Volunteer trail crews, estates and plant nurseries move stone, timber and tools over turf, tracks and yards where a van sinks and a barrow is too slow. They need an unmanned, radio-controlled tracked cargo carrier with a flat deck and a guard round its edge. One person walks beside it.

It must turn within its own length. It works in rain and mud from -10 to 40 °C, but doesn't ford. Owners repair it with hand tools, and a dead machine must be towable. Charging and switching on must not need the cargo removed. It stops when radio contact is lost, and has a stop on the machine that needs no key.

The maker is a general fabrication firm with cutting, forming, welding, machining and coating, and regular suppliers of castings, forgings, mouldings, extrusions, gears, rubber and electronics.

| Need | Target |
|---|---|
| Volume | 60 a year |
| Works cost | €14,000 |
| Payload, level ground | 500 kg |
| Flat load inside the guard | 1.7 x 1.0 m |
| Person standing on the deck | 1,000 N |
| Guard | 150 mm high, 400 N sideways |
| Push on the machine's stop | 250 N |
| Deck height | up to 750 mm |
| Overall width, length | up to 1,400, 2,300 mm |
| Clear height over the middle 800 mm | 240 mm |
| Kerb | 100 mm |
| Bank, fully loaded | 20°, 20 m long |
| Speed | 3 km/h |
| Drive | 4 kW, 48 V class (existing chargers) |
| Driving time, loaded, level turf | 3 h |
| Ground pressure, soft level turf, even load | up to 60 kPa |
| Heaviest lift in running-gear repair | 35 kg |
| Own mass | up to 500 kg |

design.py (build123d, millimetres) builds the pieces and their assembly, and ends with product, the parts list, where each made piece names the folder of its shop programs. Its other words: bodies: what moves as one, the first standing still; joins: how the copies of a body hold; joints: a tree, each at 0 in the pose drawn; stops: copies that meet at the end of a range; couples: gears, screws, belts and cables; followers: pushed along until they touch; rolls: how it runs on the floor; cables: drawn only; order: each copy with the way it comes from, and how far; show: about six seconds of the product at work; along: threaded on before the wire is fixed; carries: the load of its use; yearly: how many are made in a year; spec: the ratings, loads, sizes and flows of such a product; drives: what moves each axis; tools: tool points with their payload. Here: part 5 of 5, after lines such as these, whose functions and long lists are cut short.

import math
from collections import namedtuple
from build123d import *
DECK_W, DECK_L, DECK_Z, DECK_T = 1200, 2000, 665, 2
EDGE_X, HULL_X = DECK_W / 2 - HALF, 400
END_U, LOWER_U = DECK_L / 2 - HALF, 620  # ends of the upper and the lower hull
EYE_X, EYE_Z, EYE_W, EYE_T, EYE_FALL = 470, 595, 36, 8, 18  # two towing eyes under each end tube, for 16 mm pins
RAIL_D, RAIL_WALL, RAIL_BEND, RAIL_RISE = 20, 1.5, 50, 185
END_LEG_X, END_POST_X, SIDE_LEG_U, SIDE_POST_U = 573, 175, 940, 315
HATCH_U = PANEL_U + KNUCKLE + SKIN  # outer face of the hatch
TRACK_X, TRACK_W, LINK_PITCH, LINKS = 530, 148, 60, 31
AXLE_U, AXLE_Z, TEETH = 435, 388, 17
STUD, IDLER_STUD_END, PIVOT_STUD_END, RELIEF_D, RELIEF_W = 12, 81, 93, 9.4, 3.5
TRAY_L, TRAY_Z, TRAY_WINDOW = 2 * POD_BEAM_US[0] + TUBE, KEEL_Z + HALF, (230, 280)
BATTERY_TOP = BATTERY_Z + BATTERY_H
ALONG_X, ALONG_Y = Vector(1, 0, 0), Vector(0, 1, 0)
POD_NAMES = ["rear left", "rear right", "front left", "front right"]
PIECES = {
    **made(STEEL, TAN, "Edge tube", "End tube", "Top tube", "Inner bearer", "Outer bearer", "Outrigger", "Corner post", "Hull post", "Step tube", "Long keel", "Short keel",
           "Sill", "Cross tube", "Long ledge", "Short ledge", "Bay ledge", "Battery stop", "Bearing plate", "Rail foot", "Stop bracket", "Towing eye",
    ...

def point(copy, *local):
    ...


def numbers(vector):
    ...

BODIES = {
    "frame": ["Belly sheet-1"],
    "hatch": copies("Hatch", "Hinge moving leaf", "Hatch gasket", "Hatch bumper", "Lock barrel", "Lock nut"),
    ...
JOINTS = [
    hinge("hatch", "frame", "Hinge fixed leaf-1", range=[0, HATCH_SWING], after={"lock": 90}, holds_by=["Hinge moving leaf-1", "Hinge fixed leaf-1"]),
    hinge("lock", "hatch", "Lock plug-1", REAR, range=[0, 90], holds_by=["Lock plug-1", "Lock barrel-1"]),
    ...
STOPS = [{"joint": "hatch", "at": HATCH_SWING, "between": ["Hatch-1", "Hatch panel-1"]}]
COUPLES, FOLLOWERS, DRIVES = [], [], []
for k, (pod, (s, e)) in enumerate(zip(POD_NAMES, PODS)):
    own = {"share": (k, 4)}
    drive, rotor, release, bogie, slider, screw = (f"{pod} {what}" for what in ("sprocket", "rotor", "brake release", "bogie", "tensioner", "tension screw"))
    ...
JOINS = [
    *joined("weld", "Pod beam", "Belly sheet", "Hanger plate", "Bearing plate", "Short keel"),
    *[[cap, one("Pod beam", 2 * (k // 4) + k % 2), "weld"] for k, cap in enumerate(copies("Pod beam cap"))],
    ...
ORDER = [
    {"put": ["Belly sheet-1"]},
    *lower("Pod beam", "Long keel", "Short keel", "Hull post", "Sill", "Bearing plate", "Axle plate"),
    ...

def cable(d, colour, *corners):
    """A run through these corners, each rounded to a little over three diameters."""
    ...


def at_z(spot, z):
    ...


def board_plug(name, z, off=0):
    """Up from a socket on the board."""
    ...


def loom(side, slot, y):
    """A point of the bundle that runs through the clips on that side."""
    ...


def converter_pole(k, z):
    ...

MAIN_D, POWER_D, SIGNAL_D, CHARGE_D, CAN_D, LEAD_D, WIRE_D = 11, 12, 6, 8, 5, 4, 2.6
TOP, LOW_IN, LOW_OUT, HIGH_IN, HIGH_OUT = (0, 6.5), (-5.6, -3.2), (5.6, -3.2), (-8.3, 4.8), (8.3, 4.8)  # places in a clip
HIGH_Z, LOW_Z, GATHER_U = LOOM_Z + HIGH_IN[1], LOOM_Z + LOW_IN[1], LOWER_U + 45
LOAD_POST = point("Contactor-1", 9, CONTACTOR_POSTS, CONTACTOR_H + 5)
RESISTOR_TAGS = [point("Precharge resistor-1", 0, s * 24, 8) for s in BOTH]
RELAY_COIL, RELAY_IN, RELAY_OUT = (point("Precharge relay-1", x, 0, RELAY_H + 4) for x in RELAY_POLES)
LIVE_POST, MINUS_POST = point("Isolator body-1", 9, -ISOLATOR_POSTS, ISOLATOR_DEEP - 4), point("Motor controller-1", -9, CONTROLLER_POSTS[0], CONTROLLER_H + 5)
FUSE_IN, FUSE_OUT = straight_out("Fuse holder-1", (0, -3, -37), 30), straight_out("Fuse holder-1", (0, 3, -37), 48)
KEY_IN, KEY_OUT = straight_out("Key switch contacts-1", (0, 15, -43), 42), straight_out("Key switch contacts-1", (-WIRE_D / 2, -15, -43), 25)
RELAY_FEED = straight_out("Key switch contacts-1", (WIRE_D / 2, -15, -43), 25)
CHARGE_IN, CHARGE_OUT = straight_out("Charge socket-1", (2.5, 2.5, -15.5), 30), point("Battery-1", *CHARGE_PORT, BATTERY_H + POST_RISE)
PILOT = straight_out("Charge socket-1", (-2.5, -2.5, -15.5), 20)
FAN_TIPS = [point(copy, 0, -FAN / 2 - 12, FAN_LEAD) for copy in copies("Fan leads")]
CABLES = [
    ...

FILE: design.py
    cable(3, "black", *board_plug("fans", HIGH_Z + 12), at_z(loom(-1, HIGH_IN, -GATHER_U - 55), HIGH_Z + 12), loom(-1, HIGH_IN, -GATHER_U), loom(-1, HIGH_IN, -20),
          at_z(loom(-1, HIGH_IN, -20), BATTERY_TOP - 40), at_z(FAN_TIPS[0], TRAY_Z), FAN_TIPS[0]),
    cable(3, "black", *FAN_TIPS),
    cable(WIRE_D, "red", LIVE_POST, LIVE_POST - 30 * ALONG_X, FUSE_IN[1] + 30 * ALONG_X, *FUSE_IN[::-1]),
    cable(WIRE_D, "red", *FUSE_OUT, *KEY_IN[::-1]),
    cable(WIRE_D, "red", *KEY_OUT, (-120, -855, 530), *converter_pole(1, 530)[::-1]),
    cable(WIRE_D, "black", *converter_pole(0, 545), MINUS_POST + (-110, -100, 29), MINUS_POST - 25 * ALONG_X, MINUS_POST),
    cable(WIRE_D, "black", *converter_pole(2, 520), *board_plug("supply", 520, -2)[::-1]),
    cable(WIRE_D, "red", *converter_pole(3, 514), *board_plug("supply", 514, 2)[::-1]),
    cable(WIRE_D, "red", *RELAY_FEED, RELAY_FEED[1] + 250 * ALONG_X, (RELAY_IN.X, -890, 505), at_z(RELAY_IN, 505), RELAY_IN),
    cable(WIRE_D, "red", RELAY_OUT, at_z(RELAY_OUT, 505), (290, RELAY_OUT.Y, 505), RESISTOR_TAGS[0] - 25 * ALONG_Y, RESISTOR_TAGS[0]),
    cable(WIRE_D, "red", RESISTOR_TAGS[1], RESISTOR_TAGS[1] + 17 * ALONG_Y, LOAD_POST + 25 * ALONG_X, LOAD_POST),
    cable(LEAD_D, "grey", *PILOT, (-40, -850, 505), (-130, -850, 515), *board_plug("charger", 522)[::-1]),
    cable(CHARGE_D, "black", *CHARGE_IN, (-20, -830, 525), (-120, -835, LOW_Z), loom(-1, LOW_IN, -GATHER_U - 55), loom(-1, LOW_IN, CHARGE_OUT.Y), at_z(CHARGE_OUT, LOW_Z), CHARGE_OUT),
]


def run(turns):
    """All four sprockets turn, and the carrier travels by the links that they pass."""
    return {**{f"{pod} sprocket": 360 * turns for pod in POD_NAMES}, "roll": turns * TEETH * LINK_PITCH}


product = {
    "name": "Tracked cargo carrier",
    "yearly": 60,
    "pieces": PIECES,
    "bodies": BODIES,
    "joins": JOINS,
    "joints": JOINTS,
    "stops": STOPS,
    "couples": COUPLES,
    "followers": FOLLOWERS,
    "drives": DRIVES,
    "rolls": {"along": [0, 1, 0], "wheels": []},
    "tools": [{"on": "Middle cover-1", "at": [0, 0, DECK_Z], "payload_kg": 500}],
    "carries": [{"on": ["Middle cover-1", "End cover-1", "End cover-2", "Deck sheet-1"], "newtons": 4900}],
    "cables": CABLES,
    "order": ORDER,
    "show": [
        {"move": {"lock": 90}, "seconds": 0.4},
        {"move": {"hatch": 100}, "seconds": 0.7},
        {"move": {"isolator": 90, "key switch": -90}, "seconds": 0.4},
        {"move": {"hatch": 0}, "seconds": 0.7},
        {"move": {"lock": 0}, "seconds": 0.3},
        {"move": run(1), "seconds": 2},
        {"move": run(0), "seconds": 2},
    ],
    "spec": {"size": [2 * (TRACK_X + PIVOT_STUD_END), 2 * HATCH_U, DECK_Z + RAIL_RISE + RAIL_D // 2], "volts": 48, "watts": 4000,
             "loads": [{"on": "End rail-1", "newtons": 400, "way": [0, -1, 0], "at": [END_POST_X, -END_U, DECK_Z + RAIL_RISE]},
                       {"on": "Side rail-1", "newtons": 400, "way": [-1, 0, 0], "at": [-EDGE_X, SIDE_POST_U, DECK_Z + RAIL_RISE]},
                       {"on": "Stop bracket-1", "newtons": 250, "way": [1, 0, 0], "at": numbers(point("Stop button body-1", 0, 0, 0))},
                       {"on": "Towing eye-1", "newtons": 2600, "way": [0, -1, 0], "at": [-EYE_X, -END_U, EYE_Z]},
                       {"joint": "rear left sprocket", "newton_metres": 350}],
             "grams": 430000},
}
